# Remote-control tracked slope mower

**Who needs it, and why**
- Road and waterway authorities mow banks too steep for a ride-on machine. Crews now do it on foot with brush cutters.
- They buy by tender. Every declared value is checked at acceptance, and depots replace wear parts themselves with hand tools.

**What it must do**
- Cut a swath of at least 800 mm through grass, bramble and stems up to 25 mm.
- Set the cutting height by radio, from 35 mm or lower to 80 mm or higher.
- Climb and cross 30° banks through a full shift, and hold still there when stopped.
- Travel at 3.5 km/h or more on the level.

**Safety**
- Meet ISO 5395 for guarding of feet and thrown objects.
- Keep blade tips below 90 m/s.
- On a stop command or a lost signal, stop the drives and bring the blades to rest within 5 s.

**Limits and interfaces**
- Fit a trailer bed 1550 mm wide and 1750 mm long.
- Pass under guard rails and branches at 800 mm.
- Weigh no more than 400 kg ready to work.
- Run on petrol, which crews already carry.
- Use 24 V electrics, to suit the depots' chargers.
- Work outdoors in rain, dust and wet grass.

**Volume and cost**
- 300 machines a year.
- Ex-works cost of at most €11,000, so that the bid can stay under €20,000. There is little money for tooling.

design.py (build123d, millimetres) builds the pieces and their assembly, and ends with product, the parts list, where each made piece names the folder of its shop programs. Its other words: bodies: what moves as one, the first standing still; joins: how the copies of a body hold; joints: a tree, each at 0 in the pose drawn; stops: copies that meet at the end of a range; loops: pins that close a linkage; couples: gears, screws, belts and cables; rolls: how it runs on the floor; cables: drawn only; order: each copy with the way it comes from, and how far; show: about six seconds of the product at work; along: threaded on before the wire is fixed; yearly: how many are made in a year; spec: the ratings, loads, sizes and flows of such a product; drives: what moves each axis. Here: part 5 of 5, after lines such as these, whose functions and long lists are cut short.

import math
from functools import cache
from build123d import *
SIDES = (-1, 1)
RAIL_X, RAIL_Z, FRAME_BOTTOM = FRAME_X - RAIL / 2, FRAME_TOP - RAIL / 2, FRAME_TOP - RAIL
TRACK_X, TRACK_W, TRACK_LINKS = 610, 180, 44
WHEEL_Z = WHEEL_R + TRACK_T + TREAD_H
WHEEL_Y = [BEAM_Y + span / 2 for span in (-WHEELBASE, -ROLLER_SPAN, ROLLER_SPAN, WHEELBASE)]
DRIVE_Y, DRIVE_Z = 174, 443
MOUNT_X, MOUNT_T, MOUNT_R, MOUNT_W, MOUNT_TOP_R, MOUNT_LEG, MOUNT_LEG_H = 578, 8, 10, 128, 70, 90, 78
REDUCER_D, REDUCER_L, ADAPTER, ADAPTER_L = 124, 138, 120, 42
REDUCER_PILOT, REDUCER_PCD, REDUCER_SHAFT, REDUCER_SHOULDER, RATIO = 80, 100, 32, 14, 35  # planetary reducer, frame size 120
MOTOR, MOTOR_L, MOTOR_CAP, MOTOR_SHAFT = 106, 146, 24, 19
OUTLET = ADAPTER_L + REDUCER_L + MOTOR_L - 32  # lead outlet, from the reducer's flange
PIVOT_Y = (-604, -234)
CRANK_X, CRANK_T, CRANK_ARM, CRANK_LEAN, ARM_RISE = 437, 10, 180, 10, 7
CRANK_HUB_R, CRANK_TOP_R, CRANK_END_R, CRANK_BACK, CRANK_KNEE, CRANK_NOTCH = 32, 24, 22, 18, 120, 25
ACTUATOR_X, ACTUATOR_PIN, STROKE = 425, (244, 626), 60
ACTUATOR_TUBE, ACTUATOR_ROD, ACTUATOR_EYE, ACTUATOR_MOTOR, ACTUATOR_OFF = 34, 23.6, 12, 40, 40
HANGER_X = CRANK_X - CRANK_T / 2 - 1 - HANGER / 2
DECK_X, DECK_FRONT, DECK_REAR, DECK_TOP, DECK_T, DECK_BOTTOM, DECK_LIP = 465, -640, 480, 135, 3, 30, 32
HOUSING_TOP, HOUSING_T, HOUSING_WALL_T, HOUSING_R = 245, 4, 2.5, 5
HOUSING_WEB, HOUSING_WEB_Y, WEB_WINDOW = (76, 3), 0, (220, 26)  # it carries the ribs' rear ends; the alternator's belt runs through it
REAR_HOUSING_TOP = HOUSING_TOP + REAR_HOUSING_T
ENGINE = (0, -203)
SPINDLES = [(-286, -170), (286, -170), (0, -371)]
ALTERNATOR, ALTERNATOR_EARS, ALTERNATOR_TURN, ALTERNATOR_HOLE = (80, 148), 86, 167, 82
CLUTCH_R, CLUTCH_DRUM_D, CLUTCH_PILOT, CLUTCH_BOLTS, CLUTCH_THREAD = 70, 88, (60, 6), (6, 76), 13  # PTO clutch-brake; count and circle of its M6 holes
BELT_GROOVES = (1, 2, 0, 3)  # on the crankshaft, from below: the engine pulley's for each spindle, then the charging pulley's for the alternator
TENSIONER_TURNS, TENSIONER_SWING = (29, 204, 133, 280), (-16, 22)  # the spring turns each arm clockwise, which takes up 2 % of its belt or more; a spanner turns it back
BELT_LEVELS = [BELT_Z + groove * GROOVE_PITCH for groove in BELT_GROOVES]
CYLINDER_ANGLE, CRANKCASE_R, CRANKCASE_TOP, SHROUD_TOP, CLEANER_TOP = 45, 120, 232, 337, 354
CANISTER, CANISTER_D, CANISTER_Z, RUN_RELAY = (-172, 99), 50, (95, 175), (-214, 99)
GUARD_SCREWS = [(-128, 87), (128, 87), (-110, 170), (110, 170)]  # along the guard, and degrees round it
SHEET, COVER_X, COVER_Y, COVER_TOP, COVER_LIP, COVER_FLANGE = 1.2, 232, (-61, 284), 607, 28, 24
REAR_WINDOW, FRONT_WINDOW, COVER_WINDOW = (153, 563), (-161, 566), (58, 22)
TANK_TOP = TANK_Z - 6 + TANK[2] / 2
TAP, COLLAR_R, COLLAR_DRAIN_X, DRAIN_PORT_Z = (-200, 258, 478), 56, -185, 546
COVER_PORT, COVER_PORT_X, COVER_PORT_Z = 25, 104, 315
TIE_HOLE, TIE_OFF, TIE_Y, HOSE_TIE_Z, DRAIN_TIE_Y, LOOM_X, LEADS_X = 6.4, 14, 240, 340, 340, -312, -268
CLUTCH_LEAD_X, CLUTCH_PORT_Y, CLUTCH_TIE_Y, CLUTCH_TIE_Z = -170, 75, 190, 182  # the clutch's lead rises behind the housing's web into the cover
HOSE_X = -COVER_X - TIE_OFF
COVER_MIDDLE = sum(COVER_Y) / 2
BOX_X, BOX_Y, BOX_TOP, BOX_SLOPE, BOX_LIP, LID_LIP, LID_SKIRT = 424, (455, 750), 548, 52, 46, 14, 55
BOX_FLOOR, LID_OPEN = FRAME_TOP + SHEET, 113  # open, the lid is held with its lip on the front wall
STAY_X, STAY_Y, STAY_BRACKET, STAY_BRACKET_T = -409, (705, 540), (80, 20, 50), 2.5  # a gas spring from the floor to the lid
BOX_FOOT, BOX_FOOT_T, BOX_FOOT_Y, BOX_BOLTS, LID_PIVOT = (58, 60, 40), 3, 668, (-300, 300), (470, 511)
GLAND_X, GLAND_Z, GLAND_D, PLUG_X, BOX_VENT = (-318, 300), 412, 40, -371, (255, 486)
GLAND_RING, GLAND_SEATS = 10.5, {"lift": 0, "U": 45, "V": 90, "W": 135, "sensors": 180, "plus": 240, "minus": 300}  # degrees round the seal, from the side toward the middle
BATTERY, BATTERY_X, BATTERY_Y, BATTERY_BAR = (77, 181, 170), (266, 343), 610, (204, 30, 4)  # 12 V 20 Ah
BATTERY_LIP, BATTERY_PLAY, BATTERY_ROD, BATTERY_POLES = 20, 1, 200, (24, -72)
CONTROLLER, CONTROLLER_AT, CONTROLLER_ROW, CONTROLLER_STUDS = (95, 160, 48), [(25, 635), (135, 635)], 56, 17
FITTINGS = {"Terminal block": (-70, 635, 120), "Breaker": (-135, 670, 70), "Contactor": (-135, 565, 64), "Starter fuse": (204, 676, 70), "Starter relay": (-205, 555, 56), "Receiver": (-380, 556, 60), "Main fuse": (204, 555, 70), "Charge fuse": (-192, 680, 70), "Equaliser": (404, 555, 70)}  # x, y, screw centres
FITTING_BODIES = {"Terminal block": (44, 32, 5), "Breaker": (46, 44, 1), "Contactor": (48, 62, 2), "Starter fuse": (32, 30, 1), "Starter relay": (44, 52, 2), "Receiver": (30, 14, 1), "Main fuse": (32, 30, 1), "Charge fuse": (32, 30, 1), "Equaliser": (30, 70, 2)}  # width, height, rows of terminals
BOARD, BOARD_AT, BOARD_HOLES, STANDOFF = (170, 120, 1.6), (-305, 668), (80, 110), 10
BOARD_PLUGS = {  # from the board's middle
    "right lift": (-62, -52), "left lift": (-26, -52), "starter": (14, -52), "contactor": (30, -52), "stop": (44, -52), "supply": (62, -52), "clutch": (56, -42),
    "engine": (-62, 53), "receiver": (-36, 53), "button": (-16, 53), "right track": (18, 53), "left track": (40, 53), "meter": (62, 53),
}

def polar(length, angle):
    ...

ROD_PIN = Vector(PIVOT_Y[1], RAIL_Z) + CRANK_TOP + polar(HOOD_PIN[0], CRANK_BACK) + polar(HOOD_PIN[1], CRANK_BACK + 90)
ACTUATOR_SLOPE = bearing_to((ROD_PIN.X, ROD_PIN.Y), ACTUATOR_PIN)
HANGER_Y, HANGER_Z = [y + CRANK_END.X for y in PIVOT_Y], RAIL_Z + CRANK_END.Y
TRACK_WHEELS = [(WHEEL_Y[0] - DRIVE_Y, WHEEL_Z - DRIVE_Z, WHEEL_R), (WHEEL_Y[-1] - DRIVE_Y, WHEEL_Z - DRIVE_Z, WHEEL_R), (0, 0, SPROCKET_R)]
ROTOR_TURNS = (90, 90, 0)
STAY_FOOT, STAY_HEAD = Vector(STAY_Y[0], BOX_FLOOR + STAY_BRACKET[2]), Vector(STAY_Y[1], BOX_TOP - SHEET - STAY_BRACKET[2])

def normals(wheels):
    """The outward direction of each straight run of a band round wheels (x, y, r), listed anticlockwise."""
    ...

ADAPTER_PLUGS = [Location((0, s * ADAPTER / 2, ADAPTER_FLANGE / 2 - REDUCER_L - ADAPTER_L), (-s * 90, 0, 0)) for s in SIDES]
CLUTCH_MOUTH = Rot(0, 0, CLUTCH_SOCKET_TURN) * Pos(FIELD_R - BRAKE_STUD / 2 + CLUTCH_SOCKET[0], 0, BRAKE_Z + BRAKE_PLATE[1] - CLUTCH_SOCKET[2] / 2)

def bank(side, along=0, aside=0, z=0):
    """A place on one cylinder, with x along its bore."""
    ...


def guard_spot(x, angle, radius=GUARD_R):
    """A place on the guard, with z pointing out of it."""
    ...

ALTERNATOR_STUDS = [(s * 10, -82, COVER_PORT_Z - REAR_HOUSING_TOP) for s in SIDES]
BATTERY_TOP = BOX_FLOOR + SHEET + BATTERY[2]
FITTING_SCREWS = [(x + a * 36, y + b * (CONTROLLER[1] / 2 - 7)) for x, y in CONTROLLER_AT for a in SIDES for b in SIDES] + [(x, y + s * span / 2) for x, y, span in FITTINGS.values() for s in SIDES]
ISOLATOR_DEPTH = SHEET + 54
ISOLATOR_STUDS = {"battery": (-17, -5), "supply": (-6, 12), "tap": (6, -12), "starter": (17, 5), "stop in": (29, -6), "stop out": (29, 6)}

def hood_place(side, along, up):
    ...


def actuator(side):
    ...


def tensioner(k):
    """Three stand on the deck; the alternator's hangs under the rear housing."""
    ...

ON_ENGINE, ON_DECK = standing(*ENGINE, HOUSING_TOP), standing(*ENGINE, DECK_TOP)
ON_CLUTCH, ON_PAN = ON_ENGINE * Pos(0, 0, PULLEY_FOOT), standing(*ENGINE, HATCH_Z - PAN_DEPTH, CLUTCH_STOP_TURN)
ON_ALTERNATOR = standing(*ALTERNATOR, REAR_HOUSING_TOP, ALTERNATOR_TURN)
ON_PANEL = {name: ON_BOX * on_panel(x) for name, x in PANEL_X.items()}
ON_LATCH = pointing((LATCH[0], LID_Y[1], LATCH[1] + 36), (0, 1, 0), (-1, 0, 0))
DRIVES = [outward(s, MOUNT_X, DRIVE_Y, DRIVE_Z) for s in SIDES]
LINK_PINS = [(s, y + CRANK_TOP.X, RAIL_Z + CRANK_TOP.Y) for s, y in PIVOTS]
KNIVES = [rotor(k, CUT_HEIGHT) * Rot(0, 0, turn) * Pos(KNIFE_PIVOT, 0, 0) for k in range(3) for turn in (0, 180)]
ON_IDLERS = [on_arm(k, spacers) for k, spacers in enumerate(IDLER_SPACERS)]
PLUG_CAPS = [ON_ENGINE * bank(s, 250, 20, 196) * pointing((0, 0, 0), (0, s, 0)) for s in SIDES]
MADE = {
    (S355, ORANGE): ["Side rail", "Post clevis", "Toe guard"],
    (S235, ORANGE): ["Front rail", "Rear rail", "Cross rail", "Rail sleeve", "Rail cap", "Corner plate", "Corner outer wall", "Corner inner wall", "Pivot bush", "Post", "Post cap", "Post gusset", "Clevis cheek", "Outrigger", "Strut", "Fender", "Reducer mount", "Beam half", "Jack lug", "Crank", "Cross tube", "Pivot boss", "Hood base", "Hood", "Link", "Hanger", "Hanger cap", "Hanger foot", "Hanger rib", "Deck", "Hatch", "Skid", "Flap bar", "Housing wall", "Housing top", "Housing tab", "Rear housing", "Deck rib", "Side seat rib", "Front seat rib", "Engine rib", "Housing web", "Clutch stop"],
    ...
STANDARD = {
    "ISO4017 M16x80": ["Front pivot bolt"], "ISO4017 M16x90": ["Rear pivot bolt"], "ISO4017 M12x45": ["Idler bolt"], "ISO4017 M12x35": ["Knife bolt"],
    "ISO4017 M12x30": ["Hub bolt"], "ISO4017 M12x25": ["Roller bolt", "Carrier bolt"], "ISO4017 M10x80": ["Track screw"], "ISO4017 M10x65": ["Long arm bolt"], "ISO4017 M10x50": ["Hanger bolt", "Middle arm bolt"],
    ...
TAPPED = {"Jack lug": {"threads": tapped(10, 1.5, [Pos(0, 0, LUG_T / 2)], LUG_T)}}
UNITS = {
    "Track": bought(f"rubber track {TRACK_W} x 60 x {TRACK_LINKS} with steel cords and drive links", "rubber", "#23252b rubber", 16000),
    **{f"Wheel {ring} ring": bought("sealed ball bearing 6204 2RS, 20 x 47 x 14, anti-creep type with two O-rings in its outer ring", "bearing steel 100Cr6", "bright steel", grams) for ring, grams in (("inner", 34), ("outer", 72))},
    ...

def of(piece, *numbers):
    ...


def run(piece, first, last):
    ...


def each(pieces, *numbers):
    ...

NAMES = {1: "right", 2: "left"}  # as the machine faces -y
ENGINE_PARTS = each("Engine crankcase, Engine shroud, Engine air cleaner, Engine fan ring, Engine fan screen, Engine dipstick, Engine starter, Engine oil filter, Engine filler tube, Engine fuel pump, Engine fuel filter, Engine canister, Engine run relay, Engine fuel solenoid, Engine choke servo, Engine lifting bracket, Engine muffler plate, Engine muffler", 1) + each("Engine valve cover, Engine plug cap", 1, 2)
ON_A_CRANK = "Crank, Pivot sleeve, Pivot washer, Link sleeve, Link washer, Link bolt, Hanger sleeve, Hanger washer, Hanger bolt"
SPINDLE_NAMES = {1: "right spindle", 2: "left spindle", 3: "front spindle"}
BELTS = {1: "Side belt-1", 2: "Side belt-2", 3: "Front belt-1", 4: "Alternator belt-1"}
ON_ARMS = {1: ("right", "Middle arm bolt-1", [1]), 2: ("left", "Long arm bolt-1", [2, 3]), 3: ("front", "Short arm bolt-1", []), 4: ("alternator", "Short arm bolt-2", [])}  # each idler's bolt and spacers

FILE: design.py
bodies = {
    "frame": ["Side rail-1"],
    "deck": ENGINE_PARTS + list(BELTS.values())
    + each("Deck, Hatch, Clutch pan, Clutch stop, Clutch field, Housing grommet, Toe guard, Flap bar, Housing wall, Housing top, Housing web, Rear housing, Alternator case, Muffler guard, Cover body, Cover front, Firewall, Air baffle, Cover lid, Fuel tank, Tank collar, Fuel tap, Filler plug", 1)
    + each("Skid, Deck rib, Front seat rib, Engine rib, Flap, Flap strip, Spindle plug, Guard bolt, Alternator washer, Alternator bolt, Tank rail, Lead tie, Hose tie, Clutch tie", 1, 2)
    + each("Hanger, Hanger cap, Hanger foot, Housing tab, Engine bolt, Guard screw, Cover nut, Cover bolt, Tank nut, Tank bolt, Side seat rib, Tensioner base, Tensioner bolt", 1, 2, 3, 4)
    + each("Spindle housing, Lap nut, Lap bolt, Grommet", 1, 2, 3) + each("Lid nut, Lid screw", *range(1, 6)) + each("Housing bolt, Housing nut", *range(1, 8))
    + each("Foot washer, Foot bolt, Foot nut", *range(1, 17)) + each("Spindle washer, Spindle bolt", *range(1, 13)) + run("Hanger rib", 1, 8) + each("Flap bolt, Flap nut, Hatch nut, Hatch bolt", *range(1, 11)) + run("Spindle outer ring", 1, 6),
    "front cranks": each(ON_A_CRANK, 1, 3) + ["Cross tube-1"] + each("Pivot boss, Front pivot bolt", 1, 2),
    "crankshaft": each("Engine crankshaft, Engine key, Charging pulley, Clutch rotor, Crankshaft washer, Crankshaft bolt", 1),
    "clutch output": each("Clutch armature, Engine pulley", 1) + run("Clutch bolt", 1, CLUTCH_BOLTS[0]),
    "alternator rotor": ["Alternator rotor-1"],
}
joints = [
    {"name": "front cranks", "type": "hinge", "on": "frame", "moves": "front cranks", "at": [0, PIVOT_Y[0], RAIL_Z], "axis": [1, 0, 0]},
    {"name": "deck", "type": "hinge", "on": "front cranks", "moves": "deck", "at": [0, HANGER_Y[0], HANGER_Z], "axis": [1, 0, 0]},
    {"name": "engine", "type": "hinge", "on": "deck", "moves": "crankshaft", "at": [*ENGINE, HOUSING_TOP], "axis": [0, 0, -1]},
    {"name": "clutch output", "type": "hinge", "on": "deck", "moves": "clutch output", "at": [*ENGINE, BELT_LEVELS[0]], "axis": [0, 0, -1]},
    {"name": "alternator", "type": "hinge", "on": "deck", "moves": "alternator rotor", "at": [*ALTERNATOR, HOUSING_TOP], "axis": [0, 0, -1]},
]
couples = [
    {"follows": "alternator", "drive": "engine", "between": ["Alternator rotor-1", "Charging pulley-1"], "belt": BELTS[4]},
    {"follows": "clutch output", "drive": "engine", "ratio": 1, "between": ["Clutch armature-1", "Clutch rotor-1"], "friction": True},  # only while the coil has current; without it the brake holds the knives
]
drives = [{"joint": "engine", "by": ["Engine crankcase-1", "Engine crankshaft-1"], "rated": 48, "peak": 54, "speed": 21600}]
loops, joins = [], []


def hinge(name, on, at, axis=(1, 0, 0), moves=None, **more):
    joints.append({"name": name, "type": "hinge", "on": on, "moves": moves or name, "at": list(at), "axis": list(axis), **more})


def join(how, first, *others):
    joins.extend([first, other, how] for other in others)


for n, s in zip(NAMES, SIDES):
    side = NAMES[n]
    bodies[f"{side} sprocket"] = each("Reducer output, Sprocket key, Sprocket hub, Sprocket, Hub washer, Hub bolt", n) + run("Sprocket bolt", 4 * n - 3, 4 * n)
    bodies[f"{side} motor"] = of("Motor rotor", n)
    hinge(f"{side} track", "frame", (s * TRACK_X, DRIVE_Y, DRIVE_Z), moves=f"{side} sprocket")
    hinge(f"{side} motor", "frame", (s * (MOUNT_X - REDUCER_L), DRIVE_Y, DRIVE_Z))
    couples.append({"follows": f"{side} motor", "drive": f"{side} track", "ratio": RATIO, "between": [f"Motor rotor-{n}", f"Reducer output-{n}"], "unit": True})
    drives.append({"joint": f"{side} track", "by": [f"Motor stator-{n}", f"Motor rotor-{n}"], "rated": 150, "peak": 215, "speed": 514, "brake": True})  # 4.6 N m at the motor, 94 % through the gears; 4.0 km/h
    for k, y in enumerate(WHEEL_Y):
        w, wheel = 4 * n - 3 + k, f"{side} wheel {k + 1}"
        bodies[wheel] = of("Track wheel", w) + of("Wheel outer ring", 2 * w - 1, 2 * w)
        hinge(wheel, "frame", (s * TRACK_X, y, WHEEL_Z))
        couples.append({"follows": wheel, "drive": f"{side} track", "between": [f"Track wheel-{w}", f"Sprocket-{n}"], "belt": f"Track-{n}"})
        join("press", f"Track wheel-{w}", *of("Wheel outer ring", 2 * w - 1, 2 * w))
        join("press", f"Wheel axle-{w}", *of("Wheel inner ring", 2 * w - 1, 2 * w))

    bodies[f"{side} rear crank"] = each(ON_A_CRANK + ", Actuator bolt, Actuator nut", 2 * n) + each("Hood base, Hood, Rear pivot bolt, Pivot nut", n) + of("Pivot washer", 4 + n) + of("Pin spacer", 4 * n - 1, 4 * n)
    bodies[f"{side} link"] = of("Link", n)
    bodies[f"{side} actuator"] = each("Actuator case, Actuator wiper", n)
    bodies[f"{side} rod"] = of("Actuator rod", n)
    hinge(f"{side} rear crank", "frame", (s * CRANK_X, PIVOT_Y[1], RAIL_Z))
    hinge(f"{side} link", "front cranks", (s * ACTUATOR_X, *LINK_PINS[0][1:]))
    hinge(f"{side} actuator", "frame", (s * ACTUATOR_X, *ACTUATOR_PIN))
    joints.append({"name": f"{side} lift", "type": "slide", "on": f"{side} actuator", "moves": f"{side} rod", "at": [s * ACTUATOR_X, *ACTUATOR_PIN], "axis": [0, *tuple(polar(-1, ACTUATOR_SLOPE))[:2]], "range": [0, STROKE]})
    drives.append({"joint": f"{side} lift", "by": [f"Actuator case-{n}", f"Actuator rod-{n}"], "rated": 2500, "peak": 2500, "speed": 8, "brake": True})
    loops += [  # the lock nuts on the actuator's pins are run up only so far that its eyes turn freely
        {"between": [f"{side} rod", f"{side} rear crank"], "at": [s * ACTUATOR_X, ROD_PIN.X, ROD_PIN.Y], "axis": [1, 0, 0]},
        {"between": [f"{side} link", f"{side} rear crank"], "at": [s * ACTUATOR_X, *LINK_PINS[1][1:]], "axis": [1, 0, 0]},
        {"between": ["deck", f"{side} rear crank"], "at": [s * HANGER_X, HANGER_Y[1], HANGER_Z], "axis": [1, 0, 0]},
    ]

    # MIG fillet and butt welds
    plates, walls = of("Corner plate", 2 * n - 1, 2 * n), each("Corner outer wall, Corner inner wall", n)
    join("weld", f"Side rail-{n}", "Rear rail-1", "Cross rail-1", *plates, *walls, *each("Pivot bush, Outrigger", 2 * n - 1, 2 * n), *each("Post, Post gusset, Fender", n))
    join("weld", "Front rail-1", *plates, *walls)
    for plate in plates:
        join("weld", plate, *walls)
    join("weld", "Rear rail-1", f"Rail cap-{n}")
    join("weld", f"Post-{n}", *each("Post cap, Post gusset, Clevis cheek", n))
    join("weld", f"Clevis cheek-{n}", f"Post clevis-{n}")
    join("weld", "Cross rail-1", f"Rail sleeve-{n}")
    join("weld", f"Side rail-{n}", f"Rail sleeve-{n + 2}")
    join("weld", *of("Beam half", 2 * n - 1, 2 * n))
    for k in (2 * n - 1, 2 * n):
        join("weld", f"Beam half-{k}", *of("Outrigger", 2 * n - 1, 2 * n), *of("Jack lug", 2 * n - 2 + k, 2 * n + k))
    join("weld", f"Strut-{n}", f"Outrigger-{2 * n}", f"Fender-{n}")
    join("weld", f"Fender-{n}", f"Reducer mount-{n}")
    join("weld", f"Pivot boss-{n}", "Cross tube-1", f"Crank-{2 * n - 1}")
    join("weld", f"Hood base-{n}", f"Crank-{2 * n}", f"Hood-{n}")
    join("weld", "Deck-1", *each("Skid, Deck rib, Front seat rib", n), *of("Side seat rib", 2 * n - 1, 2 * n))
    join("weld", f"Deck rib-{n}", "Toe guard-1", "Flap bar-1", *of("Front seat rib", 1, 2), *of("Side seat rib", 2 * n - 1, 2 * n))
    join("weld", f"Engine rib-{n}", "Housing top-1", "Housing wall-1", "Housing web-1")
    join("weld", f"Box end-{n}", "Box tray-1", f"Box foot-{n}")
    join("press", f"Box end-{n}", f"Hinge nut-{n}")
    join("press", f"Tank rail-{n}", *of("Tank nut", 2 * n - 1, 2 * n))
    join("press", f"Reducer case-{n}", *of("Adapter plug", 2 * n - 1, 2 * n))
    join("press", f"Stay bracket-{n}", f"Stay nut-{n}")
    join("snap", "Housing top-1", f"Spindle plug-{n}")
    join("snap", "Box lid-1", f"Lid plug-{n}")
    join("glue", "Box lid-1", f"Lid seal-{n}")  # self-adhesive

for k, spindle in SPINDLE_NAMES.items():
    bodies[spindle] = each("Spindle shaft, Bearing spacer, Pulley collar, Spindle pulley, Spindle key, Pulley washer, Pulley bolt, Blade carrier, Carrier washer, Carrier bolt", k) + each("Spindle inner ring, Pulley spacer, Knife bush, Knife bolt, Knife nut", 2 * k - 1, 2 * k)
    hinge(spindle, "deck", (*SPINDLES[k - 1], DECK_TOP), (0, 0, -1))
    couples.append({"follows": spindle, "drive": "clutch output", "between": [f"Spindle pulley-{k}", "Engine pulley-1"], "belt": BELTS[k]})
    join("press", f"Spindle housing-{k}", f"Spindle outer ring-{2 * k}")
    join("glue", f"Spindle housing-{k}", f"Spindle outer ring-{2 * k - 1}")  # retaining compound, against creep
    join("press", f"Spindle shaft-{k}", *of("Spindle inner ring", 2 * k - 1, 2 * k))
    for b in (2 * k - 1, 2 * k):
        bodies[f"knife {b}"] = of("Knife", b)
        hinge(f"knife {b}", spindle, KNIVES[b - 1].position, (0, 0, 1), range=[-150, 150], holds_by="load")  # flung out as it spins, it swings back from a stone
for k, (belt, bolt, spacers) in ON_ARMS.items():
    arm, idler = f"{belt} tensioner", f"{belt} idler"
    bodies[arm] = each("Tensioner arm, Belt idler hub", k) + [bolt] + of("Idler spacer", *spacers)
    bodies[idler] = of("Belt idler", k)
    hinge(arm, "deck", tensioner(k - 1).position, (0, 0, 1), range=list(TENSIONER_SWING), holds_by=each("Tensioner base, Tensioner arm", k))
    hinge(idler, arm, ON_IDLERS[k - 1].position, (0, 0, -1))
    drive, sheave = ("clutch output", "Engine pulley-1") if k in SPINDLE_NAMES else ("engine", "Charging pulley-1")
    couples.append({"follows": idler, "drive": drive, "between": [f"Belt idler-{k}", sheave], "belt": BELTS[k]})
for k in range(1, 5):
    join("weld", f"Hanger-{k}", *each("Hanger cap, Hanger foot", k), *of("Hanger rib", 2 * k - 1, 2 * k))
    join("weld", f"Hanger foot-{k}", *of("Hanger rib", 2 * k - 1, 2 * k))
bodies["box lid"] = each("Box lid, Isolator bezel, Isolator knob, Isolator body, Voltmeter, Start button, Charging socket, Stop button body, Stop button head, Latch", 1) + of("Panel nut", 1, 2, 3, 5)
bodies["box lid"] += each("Lid plug, Lid seal, Latch screw, Latch nut", 1, 2) + each("Stay bracket, Stay nut, Stay screw", 2)
bodies["stay rod"], bodies["stay tube"] = ["Stay rod-1"], ["Stay tube-1"]
bodies["latch"] = each("Latch handle, Latch tongue", 1)
hinge("box lid", "frame", (0, *LID_PIVOT), range=[0, LID_OPEN], after={"latch": 90}, holds_by=["Stay tube-1", "Stay rod-1"])  # shut, the latch holds it; open, the gas spring keeps it on its stop
hinge("stay rod", "frame", (STAY_X, STAY_FOOT.X, STAY_FOOT.Y))
joints.append({"name": "stay", "type": "slide", "on": "stay rod", "moves": "stay tube", "at": [STAY_X, STAY_FOOT.X, STAY_FOOT.Y], "axis": [0, *tuple((STAY_HEAD - STAY_FOOT).normalized())[:2]]})
loops.append({"between": ["stay tube", "box lid"], "at": [STAY_X, STAY_HEAD.X, STAY_HEAD.Y], "axis": [1, 0, 0]})
hinge("latch", "box lid", ON_LATCH.position, (0, 1, 0), range=[0, 90], holds_by=["Latch-1", "Latch handle-1"])
join("weld", "Deck-1", "Toe guard-1", "Flap bar-1")
join("weld", "Clutch pan-1", "Hatch-1", "Clutch stop-1")  # TIG, stitched round the rim
join("weld", "Housing wall-1", "Housing top-1", "Housing web-1", *run("Housing tab", 1, 4))
join("weld", "Housing top-1", "Housing web-1")
join("weld", "Cover front-1", "Cover body-1", "Tank rail-1")  # spot welds
join("weld", "Cover body-1", "Tank rail-2")  # spot welds
join("weld", "Firewall-1", "Cover body-1", "Cover front-1")
join("weld", "Air baffle-1", "Cover body-1", "Cover front-1")
join("press", "Deck-1", *run("Hatch nut", 1, 10))
join("press", "Rear housing-1", *run("Lap nut", 1, 3))
join("press", "Cover front-1", *of("Lid nut", 1, 2))

join("press", "Cover body-1", *of("Lid nut", 3, 4, 5), *run("Cover nut", 1, 4))
join("snap", "Cover lid-1", "Filler plug-1")
join("snap", "Cover body-1", *run("Grommet", 1, 3), "Hose tie-2")
join("snap", "Rear housing-1", *of("Lead tie", 1, 2), "Hose tie-1", "Clutch tie-2", "Housing grommet-1")
join("snap", "Housing web-1", "Clutch tie-1")
join("weld", "Box tray-1", "Battery tray-1", "Vent baffle-1", "Stay bracket-1")  # spot welds
join("weld", "Box lid-1", "Stay bracket-2")  # spot welds
join("snap", "Box lid-1", "Voltmeter-1")
join("glue", "Battery bar-1", "Battery pad-1")  # self-adhesive

# Medium-strength thread lock on the screws that turn or carry a pivot
for n in NAMES:
    join("glue", f"Reducer output-{n}", f"Hub bolt-{n}")
    join("glue", f"Sprocket hub-{n}", *run("Sprocket bolt", 4 * n - 3, 4 * n))
    join("glue", f"Pivot boss-{n}", f"Front pivot bolt-{n}")
for k in SPINDLE_NAMES:
    join("glue", f"Spindle shaft-{k}", *each("Pulley bolt, Carrier bolt", k))
for k in range(1, 5):
    join("glue", f"Crank-{k}", *each("Link bolt, Hanger bolt", k))
join("glue", "Engine crankshaft-1", "Crankshaft bolt-1")
join("glue", "Clutch armature-1", *run("Clutch bolt", 1, CLUTCH_BOLTS[0]))
# The other screws of M6 and more that have no lock nut or jam nut get thread lock too, but aren't listed

UP, DOWN, FRONT, REAR = [0, 0, 1], [0, 0, -1], [0, -1, 0], [0, 1, 0]
PANEL_OUT = [0, math.sqrt(0.5), math.sqrt(0.5)]


def put(copies, way=None, travel=60):
    return {"put": [copies] if isinstance(copies, str) else copies, **({"from": list(way), "travel": travel} if way else {})}


def along_path(copies, *moves):
    return {**put(copies), "path": [list(move) for move in moves]}


def group(name, steps, way, travel):
    return [{"group": name, "steps": steps}, put("@" + name, way, travel)]


def axis_of(place, sign=1):
    return [round(sign * v, 6) for v in place.z_axis.direction]


def frame_steps():
    steps = [put("Rear rail-1"), put(of("Side rail", 1, 2), FRONT), put("Cross rail-1", UP), put(run("Rail sleeve", 1, 4), UP)]
    for n, s in zip(NAMES, SIDES):
        corner_steps = [put(f"Corner plate-{2 * n - 1}"), put(each("Corner outer wall, Corner inner wall", n), UP), put(f"Corner plate-{2 * n}", UP)]
        steps += group(f"corner {n}", corner_steps, FRONT, 60) + [put(f"Rail cap-{n}", (s, 0, 0)), put(of("Pivot bush", 2 * n - 1, 2 * n), (s, 0, 0))]
    steps.append(put("Front rail-1", UP))
    for n, s in zip(NAMES, SIDES):
        steps += [put(f"Post-{n}", UP), put(f"Post cap-{n}", UP), put(f"Post gusset-{n}", FRONT), put(f"Clevis cheek-{n}", (-s, 0, 0)), put(f"Post clevis-{n}", (-s, 0, 0))]
        steps += [put(of("Outrigger", 2 * n - 1, 2 * n), DOWN), put(f"Strut-{n}", UP), put(f"Fender-{n}", UP), put(f"Reducer mount-{n}", UP), put(f"Beam half-{n + 1}", DOWN), put(f"Beam half-{3 * n - 2}", DOWN)]
        steps += [put(of("Jack lug", 4 * n - 3, 4 * n - 1), (-1, 0, 0)), put(of("Jack lug", 4 * n - 2, 4 * n), (1, 0, 0))]
    return steps


def track_steps(n, s):
    steps, out, inside = [], (s, 0, 0), (-s, 0, 0)
    for w in range(4 * n - 3, 4 * n + 1):
        wheel = [put(f"Track wheel-{w}"), put(each("Wheel inner ring, Wheel outer ring", 2 * w - 1), (-1, 0, 0), 30), put(f"Wheel axle-{w}", (1, 0, 0), 90)]
        wheel += [put(each("Wheel inner ring, Wheel outer ring", 2 * w), (1, 0, 0), 30), put(f"Wheel spacer-{2 * w - 1}", (-1, 0, 0), 20), put(f"Wheel spacer-{2 * w}", (1, 0, 0), 20)]
        steps += group(f"wheel {w}", wheel, DOWN, 160)
    for face, numbers in zip(SIDES, ((4 * n - 3, 4 * n - 1), (4 * n - 2, 4 * n))):
        steps += [put(each("Axle block, Roller washer", *numbers), (face, 0, 0), 20), put(each("Idler bolt, Roller bolt", *numbers), (face, 0, 0), 50)]
    for way, numbers in ((REAR, (4 * n - 3, 4 * n - 2)), (FRONT, (4 * n - 1, 4 * n))):
        steps += [put(of("Jam nut", *numbers), way, 15), put(of("Track screw", *numbers), way, 70)]
    steps += [put(each("Reducer case, Reducer output, Motor case, Motor stator, Motor rotor, Motor brake", n), inside, 80), put(run("Reducer bolt", 4 * n - 3, 4 * n), out, 30)]
    steps += [put(f"Adapter plug-{2 * n - 1 + k}", axis_of(DRIVES[n - 1] * at), 10) for k, at in enumerate(ADAPTER_PLUGS)]
    steps.append(put(f"Sprocket key-{n}", (0, *tuple(polar(1, normals(TRACK_WHEELS)[2]))[:2]), 12))
    steps += group(f"sprocket {n}", [put(f"Sprocket hub-{n}"), put(f"Sprocket-{n}", inside, 40), put(run("Sprocket bolt", 4 * n - 3, 4 * n), inside, 35)], out, 60)
    return steps + [put(f"Hub washer-{n}", out, 10), put(f"Hub bolt-{n}", out, 35), {"put": [f"Track-{n}"], "in_place": "wound"}]  # the endless track is levered over the slackened idlers


def spindle_steps(k):
    key_way = tuple(polar(1, ROTOR_TURNS[k - 1]))
    stack, below = [put(spacer, UP, 80) for spacer in [f"Pulley collar-{k}", *of("Pulley spacer", 2 * k - 1, 2 * k)]], 1 + BELT_GROOVES[k - 1]
    stack[below:below] = [put(f"Spindle key-{k}", key_way, 10), put(f"Spindle pulley-{k}", UP, 70)]
    steps = [put(f"Spindle shaft-{k}"), put(each("Spindle inner ring, Spindle outer ring", 2 * k - 1), UP, 170), put(f"Bearing spacer-{k}", UP, 160), put(f"Spindle housing-{k}", UP, 180)]
    steps.append(put(each("Spindle inner ring, Spindle outer ring", 2 * k), UP, 100))
    return group(f"spindle {k}", steps, UP, 120) + stack + [put(f"Pulley washer-{k}", UP, 10), put(f"Pulley bolt-{k}", UP, 30)]


def rotor_steps(k):
    pair = (2 * k - 1, 2 * k)
    steps = [put(f"Blade carrier-{k}"), put(of("Knife", *pair), DOWN, 10), put(of("Knife bush", *pair), DOWN, 15), put(of("Knife bolt", *pair), DOWN, 40), put(of("Knife nut", *pair), UP, 25)]
    return group(f"rotor {k}", steps, DOWN, 20) + [put(f"Carrier washer-{k}", DOWN, 10), put(f"Carrier bolt-{k}", DOWN, 30)]


def tensioner_steps(k):
    _, bolt, spacers = ON_ARMS[k]
    out, back = (axis_of(tensioner(k - 1), sign) for sign in (1, -1))
    steps = [put(each("Tensioner base, Tensioner arm", k), out, 40), put(f"Tensioner bolt-{k}", back, 25)] + [put(spacer, out, 20) for spacer in of("Idler spacer", *spacers)]
    return steps + [put(each("Belt idler hub, Belt idler", k), out, 30), put(bolt, out, 70)]


def cover_steps():
    """The rear housing with all that stands on it."""
    rail = lambda n, way: group(f"tank rail {n}", [put(f"Tank rail-{n}"), put(of("Tank nut", 2 * n - 1, 2 * n), DOWN, 10)], way, 60)
    shell = [put("Cover body-1"), put(run("Cover nut", 1, 4), UP, 10), *rail(2, FRONT), put(["Firewall-1", "Air baffle-1"], FRONT, 360)] + group("cover front", [put("Cover front-1"), *rail(1, REAR)], FRONT, 60)
    shell += [put(of("Lid nut", 1, 2), REAR, 10), put(of("Lid nut", 3, 4, 5), FRONT, 10), put("Grommet-1", REAR, 10), put([*of("Grommet", 2, 3), "Hose tie-2"], (-1, 0, 0), 10)]
    steps = [put("Rear housing-1"), put(run("Lap nut", 1, 3) + of("Lead tie", 1, 2) + ["Hose tie-1", "Clutch tie-2", "Housing grommet-1"], UP, 10)]
    steps += [put(each("Alternator case, Alternator rotor", 1), UP), put(of("Alternator washer", 1, 2), DOWN, 10), put(of("Alternator bolt", 1, 2), DOWN, 30)] + tensioner_steps(4)
    return steps + group("cover", shell, UP, 200) + [put(run("Cover bolt", 1, 4), DOWN, 15)]


def deck_steps():
    steps = [put("Deck-1"), put("Skid-1", (-1, 0, 0)), put("Skid-2", (1, 0, 0)), put(each("Toe guard, Flap bar", 1), DOWN, 110), put(of("Deck rib", 1, 2), DOWN, 110)]
    steps += [put(run("Side seat rib", 1, 4) + of("Front seat rib", 1, 2), DOWN, 130), put(run("Hatch nut", 1, 10), UP, 10)]
    for k in range(1, 5):
        steps += group(f"hanger {k}", [put(f"Hanger foot-{k}"), put(f"Hanger-{k}", UP), put(f"Hanger cap-{k}", UP), put(f"Hanger rib-{2 * k - 1}", FRONT), put(f"Hanger rib-{2 * k}", REAR)], UP, 40)
    steps += [put(run("Foot washer", 1, 16), DOWN, 10), put(run("Foot bolt", 1, 16), DOWN, 30), put(run("Foot nut", 1, 16), UP, 25)]
    for k in SPINDLE_NAMES:
        steps += spindle_steps(k) + tensioner_steps(k)
    steps += [put(run("Spindle washer", 1, 12), DOWN, 10), put(run("Spindle bolt", 1, 12), DOWN, 25)]
    engine = [put("Housing wall-1"), put("Housing top-1", UP), put(of("Housing tab", 1, 2), (-1, 0, 0)), put(of("Housing tab", 3, 4), (1, 0, 0)), put(of("Engine rib", 1, 2), DOWN, 110), put("Housing web-1", DOWN, 110), put("Clutch tie-1", REAR, 10)]
    engine += [put(ENGINE_PARTS + ["Engine crankshaft-1"], UP, 100), put(run("Engine bolt", 1, 4), DOWN, 30), put("Engine key-1", (1, 0, 0), 10)]
    clutch = [put(each("Clutch field, Clutch rotor, Clutch armature", 1)), put("Engine pulley-1", UP), put(run("Clutch bolt", 1, CLUTCH_BOLTS[0]), UP, 30)]
    engine += [put("Charging pulley-1", DOWN, 80), *group("clutch", clutch, DOWN, 80), put("Crankshaft washer-1", DOWN, 10), put("Crankshaft bolt-1", DOWN, 80)]
    engine += [along_path("Muffler guard-1", (0, -15, 13), (0, -20, 3), (0, -36, 48), (0, -160, 0))] + [along_path(f"Guard bolt-{n}", (0, 0, 11), (s * 20, -20, 0), (0, 0, 70), (0, -220, 0)) for n, s in zip(NAMES, SIDES)] + [put(f"Guard screw-{k + 1}", axis_of(guard_spot(*at)), 15) for k, at in enumerate(GUARD_SCREWS)]
    steps += group("engine", engine, UP, 130) + group("rear housing", cover_steps(), UP, 480) + [put(run("Lap bolt", 1, 3), DOWN, 20), put(run("Housing bolt", 1, 7), DOWN, 25), put(run("Housing nut", 1, 7), UP, 20)]
    steps += [{"put": [BELTS[k]], "in_place": "wound"} for k in (4, 2, 1, 3)]  # with its tensioner turned back, each endless belt is slipped on through the hatch and over the unplugged clutch, the top one first
    steps += group("hatch", [put("Clutch pan-1"), put("Clutch stop-1", UP), put("Hatch-1", UP)], DOWN, 50) + [put(run("Hatch bolt", 1, 10), DOWN, 15)]
    steps += [put(each("Fuel tank, Tank collar", 1), UP, 200), put(run("Tank bolt", 1, 4), UP, 20), put("Fuel tap-1", (-1, 0, 0), 20), put("Cover lid-1", UP, 40)]
    steps += [put(of("Lid screw", 1, 2), FRONT, 15), put(of("Lid screw", 3, 4, 5), REAR, 15), put(["Filler plug-1"] + of("Spindle plug", 1, 2), UP, 15)]
    for k in SPINDLE_NAMES:
        steps += rotor_steps(k)
    steps += [put("Flap-1", DOWN, 110), put("Flap strip-1", DOWN, 110), put(run("Flap bolt", 1, 5), REAR, 25), put(run("Flap nut", 1, 5), FRONT, 15)]
    return steps + [put(run("Flap bolt", 6, 10), FRONT, 25), put("Flap-2", REAR, 20), put("Flap strip-2", REAR, 20), put(run("Flap nut", 6, 10), REAR, 15)]


def lift_steps():
    steps = group("front cranks", [put("Cross tube-1"), put("Pivot boss-1", (-1, 0, 0)), put("Pivot boss-2", (1, 0, 0)), put("Crank-1", (-1, 0, 0)), put("Crank-3", (1, 0, 0))], UP, 300)
    for n, s in zip(NAMES, SIDES):
        out, inside, pair = (s, 0, 0), (-s, 0, 0), (2 * n - 1, 2 * n)
        back = axis_of(hood_place(s, 0, 0))
        steps += group(f"rear crank {n}", [put(f"Crank-{2 * n}"), put(f"Hood base-{n}", back), put(f"Hood-{n}", back)], UP, 300)
        steps += [put(of("Pivot sleeve", *pair), out, 50), put(of("Pivot washer", *pair), out, 10), put(each("Front pivot bolt, Rear pivot bolt", n), out, 95)]
        steps += [along_path(f"Pivot washer-{4 + n}", (-s * 40, 0, 0), (0, 0, 420)), put(f"Pivot nut-{n}", inside, 35), put(of("Hanger sleeve", *pair), inside, 40), put(of("Hanger washer", *pair), inside, 10), put(of("Hanger bolt", *pair), inside, 52)]
        steps += [put(f"Link-{n}", inside, 20), put(of("Link sleeve", *pair), inside, 15), put(of("Link washer", *pair), inside, 10), put(of("Link bolt", *pair), inside, 30)]
        steps += [along_path(each("Actuator case, Actuator wiper, Actuator rod", n), (0, *tuple(polar(30, ACTUATOR_SLOPE))[:2]), (0, 0, 260))]
        steps += [put(of("Pin spacer", 4 * n - 3, 4 * n - 2), UP, 50), put(of("Pin spacer", 4 * n - 1, 4 * n), (0, *tuple(polar(1, CRANK_BACK - 90))[:2]), 40), put(of("Actuator bolt", *pair), out, 70), put(of("Actuator nut", *pair), inside, 20)]
    return steps


def box_steps():
    bracket = lambda n: [put(f"Stay bracket-{n}"), put(f"Stay nut-{n}", (-1, 0, 0), 10)]
    tray = [put("Box tray-1"), put("Battery tray-1", UP, 280), put("Vent baffle-1", REAR, 20)] + group("floor bracket", bracket(1), UP, 280)
    for n, s in zip(NAMES, SIDES):
        tray += [put(f"Box end-{n}", (s, 0, 0)), put(f"Box foot-{n}", (s, 0, 0))]
    tray += [put("Hinge nut-1", (1, 0, 0), 10), put("Hinge nut-2", (-1, 0, 0), 10), put(["Harness plug-1"] + of("Cable gland", 1, 2), FRONT, 30), put(["Panel nut-4"] + of("Gland nut", 1, 2), REAR, 30)]
    tray += [put(of("Motor controller", 1, 2) + each(", ".join(FITTINGS), 1) + run("Standoff", 1, 6), UP, 280), put(run("Fitting screw", 1, len(FITTING_SCREWS)), UP, 20), put(run("Fitting nut", 1, len(FITTING_SCREWS)), DOWN, 15)]
    tray += [put(run("Board screw", 1, 6), DOWN, 10), put("Control board-1", UP, 60), put(run("Board screw", 7, 12), UP, 10)]
    tray += [put("Battery-1", UP, 280), put("Battery-2", UP, 280), put("Battery pad-1", UP, 100), put("Battery bar-1", UP, 100), put("Battery bar-2", DOWN, 10), put(of("Battery rod", 1, 2), UP, 280), put(of("Battery nut", 1, 2), DOWN, 20), put(of("Battery nut", 3, 4), UP, 80)]
    inside = [-v for v in PANEL_OUT]
    lid = [put("Box lid-1")] + group("lid bracket", bracket(2), DOWN, 60) + [put(of("Lid plug", 1, 2), UP, 10), put(of("Lid seal", 1, 2), inside, 10)]
    lid += [put(each("Isolator bezel, Isolator knob, Voltmeter, Start button, Charging socket, Stop button body, Stop button head", 1), PANEL_OUT, 50), put(["Isolator body-1"] + run("Panel nut", 1, 3), inside, 50)]
    lid += [put(each("Latch, Latch handle", 1), REAR, 30), put("Panel nut-5", FRONT, 30), put(of("Latch screw", 1, 2), REAR, 15), put(of("Latch nut", 1, 2), FRONT, 15), put("Latch tongue-1", FRONT, 25)]
    lid += [put(["Stay rod-1", "Stay tube-1"], (1, 0, 0), 10), put("Stay screw-2", (1, 0, 0), 15)]
    steps = group("box", tray, UP, 60) + [put(run("Box bolt", 1, 4), UP, 60), put(run("Box nut", 1, 4), DOWN, 20)]
    raised = {part: [0, 0, 100] for part in bodies["box lid"] + bodies["latch"] + ["Stay tube-1"]}
    steps += group("lid", lid, UP, 270) + [{**along_path("Stay screw-1", (30, 0, 0), (0, 0, 20), (0, 160, 0)), "aside": raised}]  # the lid is held up for it
    return steps + [put(of("Hinge washer", 1, 2), FRONT, 60), put("Hinge bolt-1", (-1, 0, 0), 15), put("Hinge bolt-2", (1, 0, 0), 15)]


def cable(d, finish, *corners):
    """A lead along straight runs, with each corner rounded as widely as they allow. A corner that names a body rides on it."""
    on = [corner[3] if len(corner) > 3 else "frame" for corner in corners]
    points = [Vector(*corner[:3]) for corner in corners]
    runs = [b - a for a, b in zip(points, points[1:])]
    turns = [0, *(math.tan(math.radians(a.get_angle(b)) / 2) for a, b in zip(runs, runs[1:])), 0]
    radii = [run.length / max(a + b, 0.1) for run, a, b in zip(runs, turns, turns[1:])]
    through = [(on[0], points[0], runs[0])]
    for k in range(1, len(runs)):
        reach = turns[k] * min(radii[k - 1], radii[k], 25 * d)
        through += [(on[k], points[k] - runs[k - 1].normalized() * reach, runs[k - 1]), (on[k], points[k] + runs[k].normalized() * reach, runs[k])]
    through = [b for a, b in zip([None] + through, through) if (not a or (b[1] - a[1]).length > 3) and (b[1] - points[-1]).length > 3] + [(on[-1], points[-1], runs[-1])]
    return {"d": d, "finish": finish, "through": [[body, [round(v, 2) for v in at], [round(v, 4) for v in way.normalized()]] for body, at, way in through]}


def stud(name, column, row=0):
    """The top of a terminal of one of the fittings in the box."""
    x, y, span = FITTINGS[name]
    wide, high, studs = FITTING_BODIES[name]
    return x + column * wide / 4, y + row * (span - 16) / studs, BOX_FLOOR + high + 8


def controller(n, column, row=-1):
    x, y = CONTROLLER_AT[n - 1]
    return x + column * CONTROLLER_STUDS, y + row * CONTROLLER_ROW, BOX_FLOOR + CONTROLLER[2] + 6


def pole(n, sign):
    return BATTERY_X[n - 1] - sign * BATTERY_POLES[0], BATTERY_Y + BATTERY_POLES[1], BATTERY_TOP + 8


def plug(name, pin=0):
    """The mouth of one of the board's sockets; pin is -1 or 1 for a single lead."""
    x, y = BOARD_PLUGS[name]
    return BOARD_AT[0] + x + pin * 2.2, BOARD_AT[1] + y, BOX_FLOOR + STANDOFF + BOARD[2] + (12 if y < 0 else 7)


def down_to(end, z):
    return (*end[:2], z), end


def arch(d, finish, start, end, z):
    return cable(d, finish, *down_to(start, z)[::-1], *down_to(end, z))


def over(d, finish, first, *rest):
    """From the last of its first corners it stays level, by the (x, y) given, until it drops on to its terminal."""
    z = first[-1][2]
    return cable(d, finish, *first, *[(*at, z) for at in rest[:-1]], *down_to(rest[-1], z))


def on_lid(part, *points):
    """Places behind a part in the lid: aside, up the slope, and deep."""
    return [(*(ON_PANEL[part] * Pos(x, y, -depth)).position, "box lid") for x, y, depth in points]


def from_lid(part, at, depth, z):
    """From the back of a part in the lid forward to the hinge, so that the lid opens, and down to that height."""
    start, bend = on_lid(part, (*at, depth), (*at, depth + 30))
    x, (y, hinge_z) = bend[0], LID_PIVOT
    return start, bend, (x, y + 40, hinge_z, "box lid"), (x, y - 6, hinge_z - 28), (x, y + 40, z)


def from_isolator(name, z):
    return from_lid("isolator", ISOLATOR_STUDS[name], ISOLATOR_DEPTH, z)


def gland(n, seat, inside):
    """Through its own hole in a gland's seal, and on to that y inside the box."""
    off = polar(GLAND_RING, GLAND_SEATS[seat]) if seat else Vector()
    return [(GLAND_X[n - 1] - SIDES[n - 1] * off.X, y, GLAND_Z + off.Y) for y in (GLAND_NOSE, BOX_Y[0] + 14, inside)]


def before_gland(n, seat, off):
    x, y, z = gland(n, seat, 0)[0]
    return x, y - off, z


def riding(*points):
    return [(*point, "deck") for point in points]


def on_deck(place, *points):
    return riding(*[tuple((place * Pos(*point)).position) for point in points])


def on_bank(side, *points):
    return on_deck(ON_ENGINE, *[bank(side, *point).position for point in points])


def tied(x):
    """Forward through one of the ties on the rear housing."""
    return riding(*[(x, TIE_Y + along, TIE_Z) for along in (4, -4)])


def bridging(d, finish, first, second):
    """Two runs with a free length between them, which bends as the deck moves."""
    return {"d": d, "finish": finish, "through": cable(d, finish, *first)["through"] + cable(d, finish, *second)["through"]}


RED, BLACK_LEAD, WHITE, GREY_LEAD, HOSE = "red rubber", "black rubber", "white rubber", "grey rubber", "#a8182a rubber"
TIE_Z, BARB_Z, VALVE_Z, GLAND_NOSE = REAR_HOUSING_TOP + TIE_OFF, TAP[2] - 22, TANK_TOP + 9, BOX_Y[0] - 46
LOOM_END = (RUN_RELAY[0] - 19, ENGINE[1] + RUN_RELAY[1], HOUSING_TOP + CANISTER_Z[0] + 26)
WEB_TIE_Y = HOUSING_WEB_Y + HOUSING_WEB[1] + TIE_OFF
CLUTCH_LEAD = [(CLUTCH_LEAD_X, y, z) for y, z in (  # under the web, up through its tie and the grommet, and back through the tie in the cover
    (WEB_TIE_Y, (ON_CLUTCH * CLUTCH_MOUTH).position.Z), (WEB_TIE_Y, CLUTCH_TIE_Z - 4), (WEB_TIE_Y, CLUTCH_TIE_Z + 4), (WEB_TIE_Y, 212), (CLUTCH_PORT_Y, 212), (CLUTCH_PORT_Y, 282), (CLUTCH_TIE_Y - 30, TIE_Z), (CLUTCH_TIE_Y - 4, TIE_Z), (CLUTCH_TIE_Y + 4, TIE_Z), (TIE_Y, TIE_Z),
)] + [(x, COVER_Y[1] + off, COVER_PORT_Z + up) for x, off, up in ((50, -28, 14), (COVER_PORT_X, -28, 10), (COVER_PORT_X, -6, 6.3), (COVER_PORT_X, 10, 6.3))]  # out over the alternator's leads
# Rails
#   24 V: two 12 V 20 Ah batteries in series, then the 175 A main fuse, the isolator's first pole, the 150 A breaker and the distribution block; 25 mm2.
#   Charging: the alternator (28 V, 110 A, 25 mm2) feeds in through its 125 A fuse between isolator and breaker, so that it is dead when the machine is off; the socket has a 10 A branch of the block.
#   24 V control: a 15 A branch of the block to the control board, which makes 5 V, 2 A for its processor, the receiver and the choke servo.
#   12 V: from the lower battery through a 200 A fuse, the isolator's second pole and the starter relay to the starter, 150 A, back by the engine's earth lead; 16 mm2. The equaliser, 5 A, makes good what a start takes from that battery.
# Loads and inputs
#   Track motors: each on its own controller, by three cores of 10 mm2. Their Hall sensors and brakes: the controller's sensor plug and brake output, by a 7-core cable.
#   Controllers: speed, direction and enable from the board, by a 4-core cable each.
#   Lift actuators: a pair of reversing relays on the board for each, 4 A, by the white 2-core cables; their limit switches are inside them.
#   Ignition, oil pressure switch and choke servo: the board's ignition relay, an input and its servo output, by the loom from the blue plug. The engine's fan is on its flywheel.
#   Run relay and fuel solenoid, 0.4 A: from the contactor's coil by the loom's seventh core. The engine runs only while they have current, so a pulled plug or a cut lead stops it.
#   Blade clutch-brake, 2.1 A: the board's clutch relay, on the receiver's blade channel, by a 2-core cable of 1 mm2. The starter is fed by that relay's resting contact, so the engine cranks only with the knives braked.
#   Stop button and the isolator's early-break contact: in series with the board's relays and the coils of contactor and clutch, so that either drops the drives, brakes tracks and knives, earths the ignition and shuts off the petrol.
#   Receiver, start button and voltmeter: inputs of the board, each by its own lead. A lost signal stops all as the button does.
cables = [
    arch(10, RED, pole(1, 1), pole(2, -1), 508),
    over(10, RED, down_to(pole(2, 1), 506)[::-1], (300, 600), (212, 630), stud("Main fuse", 1)),
    over(10, RED, from_isolator("battery", 416), (120, 532), stud("Main fuse", -1)),
    over(10, RED, from_isolator("supply", 420), stud("Breaker", -1)),
    arch(10, RED, stud("Breaker", 1), stud("Terminal block", -1, -2), 406),
    arch(9, RED, stud("Charge fuse", -1), stud("Breaker", -1), 376),
    over(10, BLACK_LEAD, down_to(pole(1, -1), 502)[::-1], (230, 512), stud("Terminal block", 1, -2)),
    arch(8, RED, pole(1, 1), stud("Starter fuse", 1), 496),
    over(8, RED, from_isolator("tap", 440), (60, 590), stud("Starter fuse", -1)),
    over(8, RED, from_isolator("starter", 398), stud("Starter relay", 1, -0.5)),
    over(3, BLACK_LEAD, down_to(stud("Equaliser", 1, -0.5), 480)[::-1], (380, 515), (300, 515), pole(1, -1)),
    arch(3, WHITE, stud("Equaliser", -1, -0.5), pole(2, -1), 480),
    arch(3, RED, stud("Equaliser", -1, 0.5), pole(2, 1), 480),
    arch(10, RED, stud("Terminal block", -1, -1), stud("Contactor", -1, -0.5), 392),
    arch(4, RED, stud("Terminal block", -1, 1), plug("supply", 1), 346),
    arch(4, BLACK_LEAD, stud("Terminal block", 1, 2), plug("supply", -1), 346),
    *[arch(3, finish, stud("Contactor", column, 0.5), plug("contactor", column), z) for finish, column, z in ((RED, -1, 372), (BLACK_LEAD, 1, 418))],
    *[arch(3, finish, stud("Starter relay", column, 0.5), plug("starter", column), z) for finish, column, z in ((RED, -1, 362), (BLACK_LEAD, 1, 362))],
    arch(4, GREY_LEAD, stud("Receiver", 1), plug("receiver"), 330),
    cable(2, GREY_LEAD, *down_to(stud("Receiver", -1), 352)[::-1], *gland(1, None, 478)[::-1], before_gland(1, None, 64)),  # the aerial's end lies outside the steel box
    *[over(3, finish, from_lid(part, (aside, 0), depth, z), end) for part, depth, ends, heights in (
        ("button", 34, [plug("button", pin) for pin in SIDES], (414, 424)),
        ("meter", 20, [plug("meter", pin) for pin in SIDES], (398, 398)),
        ("socket", 24, [stud("Terminal block", column, 2) for column in SIDES], (436, 432)),
    ) for finish, aside, end, z in zip((RED, BLACK_LEAD), (4, -4), ends, heights)],
    over(3, RED, from_lid("stop", (4, 0), 44, 414), plug("stop", -1)),
    cable(3, RED, *on_lid("stop", (-4, 0, 44), (-4, 0, 60), (-34, -25, 75)), *on_lid("isolator", (52, -25, 80), (*ISOLATOR_STUDS["stop in"], 75), (*ISOLATOR_STUDS["stop in"], ISOLATOR_DEPTH))),
    over(3, RED, from_isolator("stop out", 412), plug("stop", 1)),
    over(6, GREY_LEAD, [(PLUG_X - 3, y, GLAND_Z) for y in (BOX_Y[0] + 22, 540)], plug("engine")),
    over(3, RED, [(PLUG_X + 5, y, GLAND_Z) for y in (BOX_Y[0] + 22, 490)] + [(-330, 575, 372)], stud("Contactor", -1, 0.5)),
    # What runs from the box to the engine is tied to the deck, and has its slack behind the ties
    bridging(15, BLACK_LEAD, [(PLUG_X, BOX_Y[0] - off, GLAND_Z) for off in (52, 56)], tied(LOOM_X) + riding((LOOM_X, 40, TIE_Z), (-300, *LOOM_END[1:]), LOOM_END)),
    bridging(8, RED, [*down_to(stud("Starter relay", -1, -0.5), 376)[::-1], *gland(1, "plus", 492)[::-1]], tied(LEADS_X - 4.1) + riding((LEADS_X - 4.1, -60, TIE_Z)) + on_deck(ON_ENGINE, (-266, 20, 120), (-218, 20, 120))),
    bridging(8, BLACK_LEAD, [*down_to(stud("Terminal block", 1, 1), 356)[::-1], (-180, 610, 404), *gland(1, "minus", 484)[::-1]], tied(LEADS_X + 4.1) + riding((LEADS_X + 4.1, -10, TIE_Z), (-235, -85, 300)) + on_deck(ON_ENGINE, (-94, 94, 68), (-94, 94, 32))),
    *[bridging(9, finish, on_deck(ON_ALTERNATOR * Pos(at), (0, 0, 0), (0, -16, 0)) + riding(*[(COVER_PORT_X + s * 4.6, COVER_Y[1] + off, COVER_PORT_Z) for off in (-24, -6, 10 - 5 * s)]), [before_gland(2, seat, 10 + 5 * s), *gland(2, seat, y), (190, y, z), (*by, z), *down_to(end, z)])
      for finish, s, at, seat, y, by, end, z in ((RED, 1, ALTERNATOR_STUDS[0], "plus", 508, (-100, 588), stud("Charge fuse", 1), 358), (BLACK_LEAD, -1, ALTERNATOR_STUDS[1], "minus", 500, (60, 576), stud("Terminal block", 1, 1), 382))],
    bridging(5, BLACK_LEAD, on_deck(ON_CLUTCH * CLUTCH_MOUTH, (0, 0, 0), (40, 0, 0)) + riding(*CLUTCH_LEAD), [before_gland(2, None, 12), *gland(2, None, 496), (150, 496, 430), (-60, 530, 430), *down_to(plug("clutch"), 370)]),
    *[cable(7, BLACK_LEAD, *on_deck(cap, (0, 0, 29), (0, 0, 58)), *on_bank(s, (185, 66, 196), (160, 56, 200), (160, 56, CRANKCASE_TOP - 3))) for s, cap in zip(SIDES, PLUG_CAPS)],  # spark plug leads
    cable(2, "zinc steel", *on_bank(-1, (285, -52, 318), (285, -76, 318), (288, -90, 228)), *on_deck(ON_ENGINE, (-80, -245, 228), (-50, -240, 214), (-28, -240, 214))),  # choke wire
    cable(6, HOSE, *riding(*[(HOSE_X, TAP[1], z) for z in (BARB_Z, HOSE_TIE_Z - 4, 312)], (-346, 214, 300), (-340, 18, 300), (-322, -180, 350), (-250, -330, 455)), *on_deck(ON_ENGINE * bank(-1, 292, 12.5, 246), (0, -40, 0), (0, -13, 0))),
    cable(8, BLACK_LEAD, *on_bank(-1, (288, -38, 268), (314, -38, 268), (312, -100, 232)), *on_deck(ON_ENGINE, (-95, -282, 226), (-66, -258, 200), (-28, -258, 200))),
    cable(10, GREY_LEAD, *riding((-14, COVER_MIDDLE, VALVE_Z), (FRONT_WINDOW[0], COVER_MIDDLE, VALVE_Z), (FRONT_WINDOW[0], -12, VALVE_Z), (FRONT_WINDOW[0], ENGINE[1] + CANISTER[1], 545)), *on_deck(ON_ENGINE, (*CANISTER, CANISTER_Z[1] + 30), (*CANISTER, CANISTER_Z[1]))),
    cable(8, BLACK_LEAD, *riding(*[(COLLAR_DRAIN_X, TAP[1], z) for z in (TANK_TOP - 10, DRAIN_PORT_Z)], *[(x, TAP[1], DRAIN_PORT_Z) for x in (-COVER_X - 3, -268)], (HOSE_X, 298, 490)),
          *riding(*[(HOSE_X, y, TIE_Z) for y in (298, DRAIN_TIE_Y - 4, DRAIN_TIE_Y + 4, 395)], (HOSE_X, 440, 177), (HOSE_X, 515, 177), (HOSE_X, 515, 110))),
]
MOTOR_CORES = {1: ((490, 368), (498, 396), (502, 380), (558, 378)), 2: ((490, 368), (508, 398), (514, 368), (502, 390))}  # y and z of each one's run through the box
for n, s in zip(NAMES, SIDES):
    outlet, side = DRIVES[n - 1] * Pos(MOTOR / 2 + 10, 0, -OUTLET), NAMES[n]
    x, y, z = outlet.position
    lift_lead = [(*(actuator(s) * Pos(x, ACTUATOR_OFF + up, 28)).position, f"{side} actuator") for x, up in ((22, 0), (44, 0), (44, 36), (-30, 36))[:3 + s]]  # it leaves towards +x on both
    cores = [(6.5, core, k, 5, controller(n, s * k)) for k, core in zip((-1, 0, 1), "UVW")] + [(6, "sensors", 1, -7, controller(n, -1, 1))]
    cables += [
        arch(8, RED, stud("Contactor", 1, -0.5), controller(n, -2), (386, 404)[n - 1]),
        arch(8, BLACK_LEAD, stud("Terminal block", 1, n - 2), controller(n, 2), (370, 370)[n - 1]),
        arch(4, GREY_LEAD, plug(f"{side} track"), controller(n, 1, 1), (366, 362)[n - 1]),
        *[over(d, BLACK_LEAD, [*[(x + s * k * 8, y + off, z + up) for off in (0, 45)], before_gland(n, core, 35), *gland(n, core, lane), (s * 180, lane, high)], end) for (d, core, k, up, end), (lane, high) in zip(cores, MOTOR_CORES[n])],
        cable(5, WHITE, *lift_lead, (s * 330, 295, 540), (s * 272, 335, 450), before_gland(n, "lift", 25), *gland(n, "lift", 484), *[(70, 484, 394)] * (s > 0), *down_to(plug(f"{side} lift"), (364, 382)[n - 1])),
    ]

product = {
    "name": "Remote-control tracked mower",
    "yearly": 300,
    "pieces": {
        **{name: {"folder": name.lower().replace(" ", "_"), "material": material, "finish": finish, **TAPPED.get(name, {})} for (material, finish), names in MADE.items() for name in names},
        **{name: {"bought": part} for part, names in STANDARD.items() for name in names},
        **UNITS,
    },
    "bodies": bodies,
    "joins": joins,
    "joints": joints,
    "stops": [{"joint": "box lid", "at": LID_OPEN, "between": ["Box lid-1", "Box tray-1"]}],
    "loops": loops,
    "couples": couples,
    "drives": drives,
    "cables": cables,
    "rolls": {"along": [0, -1, 0], "wheels": [["right wheel 1", "Track wheel-1"], ["left wheel 1", "Track wheel-5"]], "driven_by": "right wheel 1"},
    "order": frame_steps() + track_steps(1, -1) + track_steps(2, 1) + group("deck", deck_steps(), DOWN, 620) + lift_steps() + box_steps(),
    "show": [
        {"move": {"right lift": STROKE}, "seconds": 1.5},
        {"move": {"engine": 1440, "right lift": 0}, "seconds": 1.5},
        {"move": {"engine": 4320, "right track": 540, "left track": 540}, "seconds": 3, "steady": True},
    ],
    "spec": {
        "size": [1400, 1550, 700],
        "grams": 300000,
        "volts": 24,
        "loads": [{"joint": "right lift", "newtons": 2500}, {"joint": "right track", "newton_metres": 215}, {"joint": "right spindle", "newton_metres": 16}],
    },
}
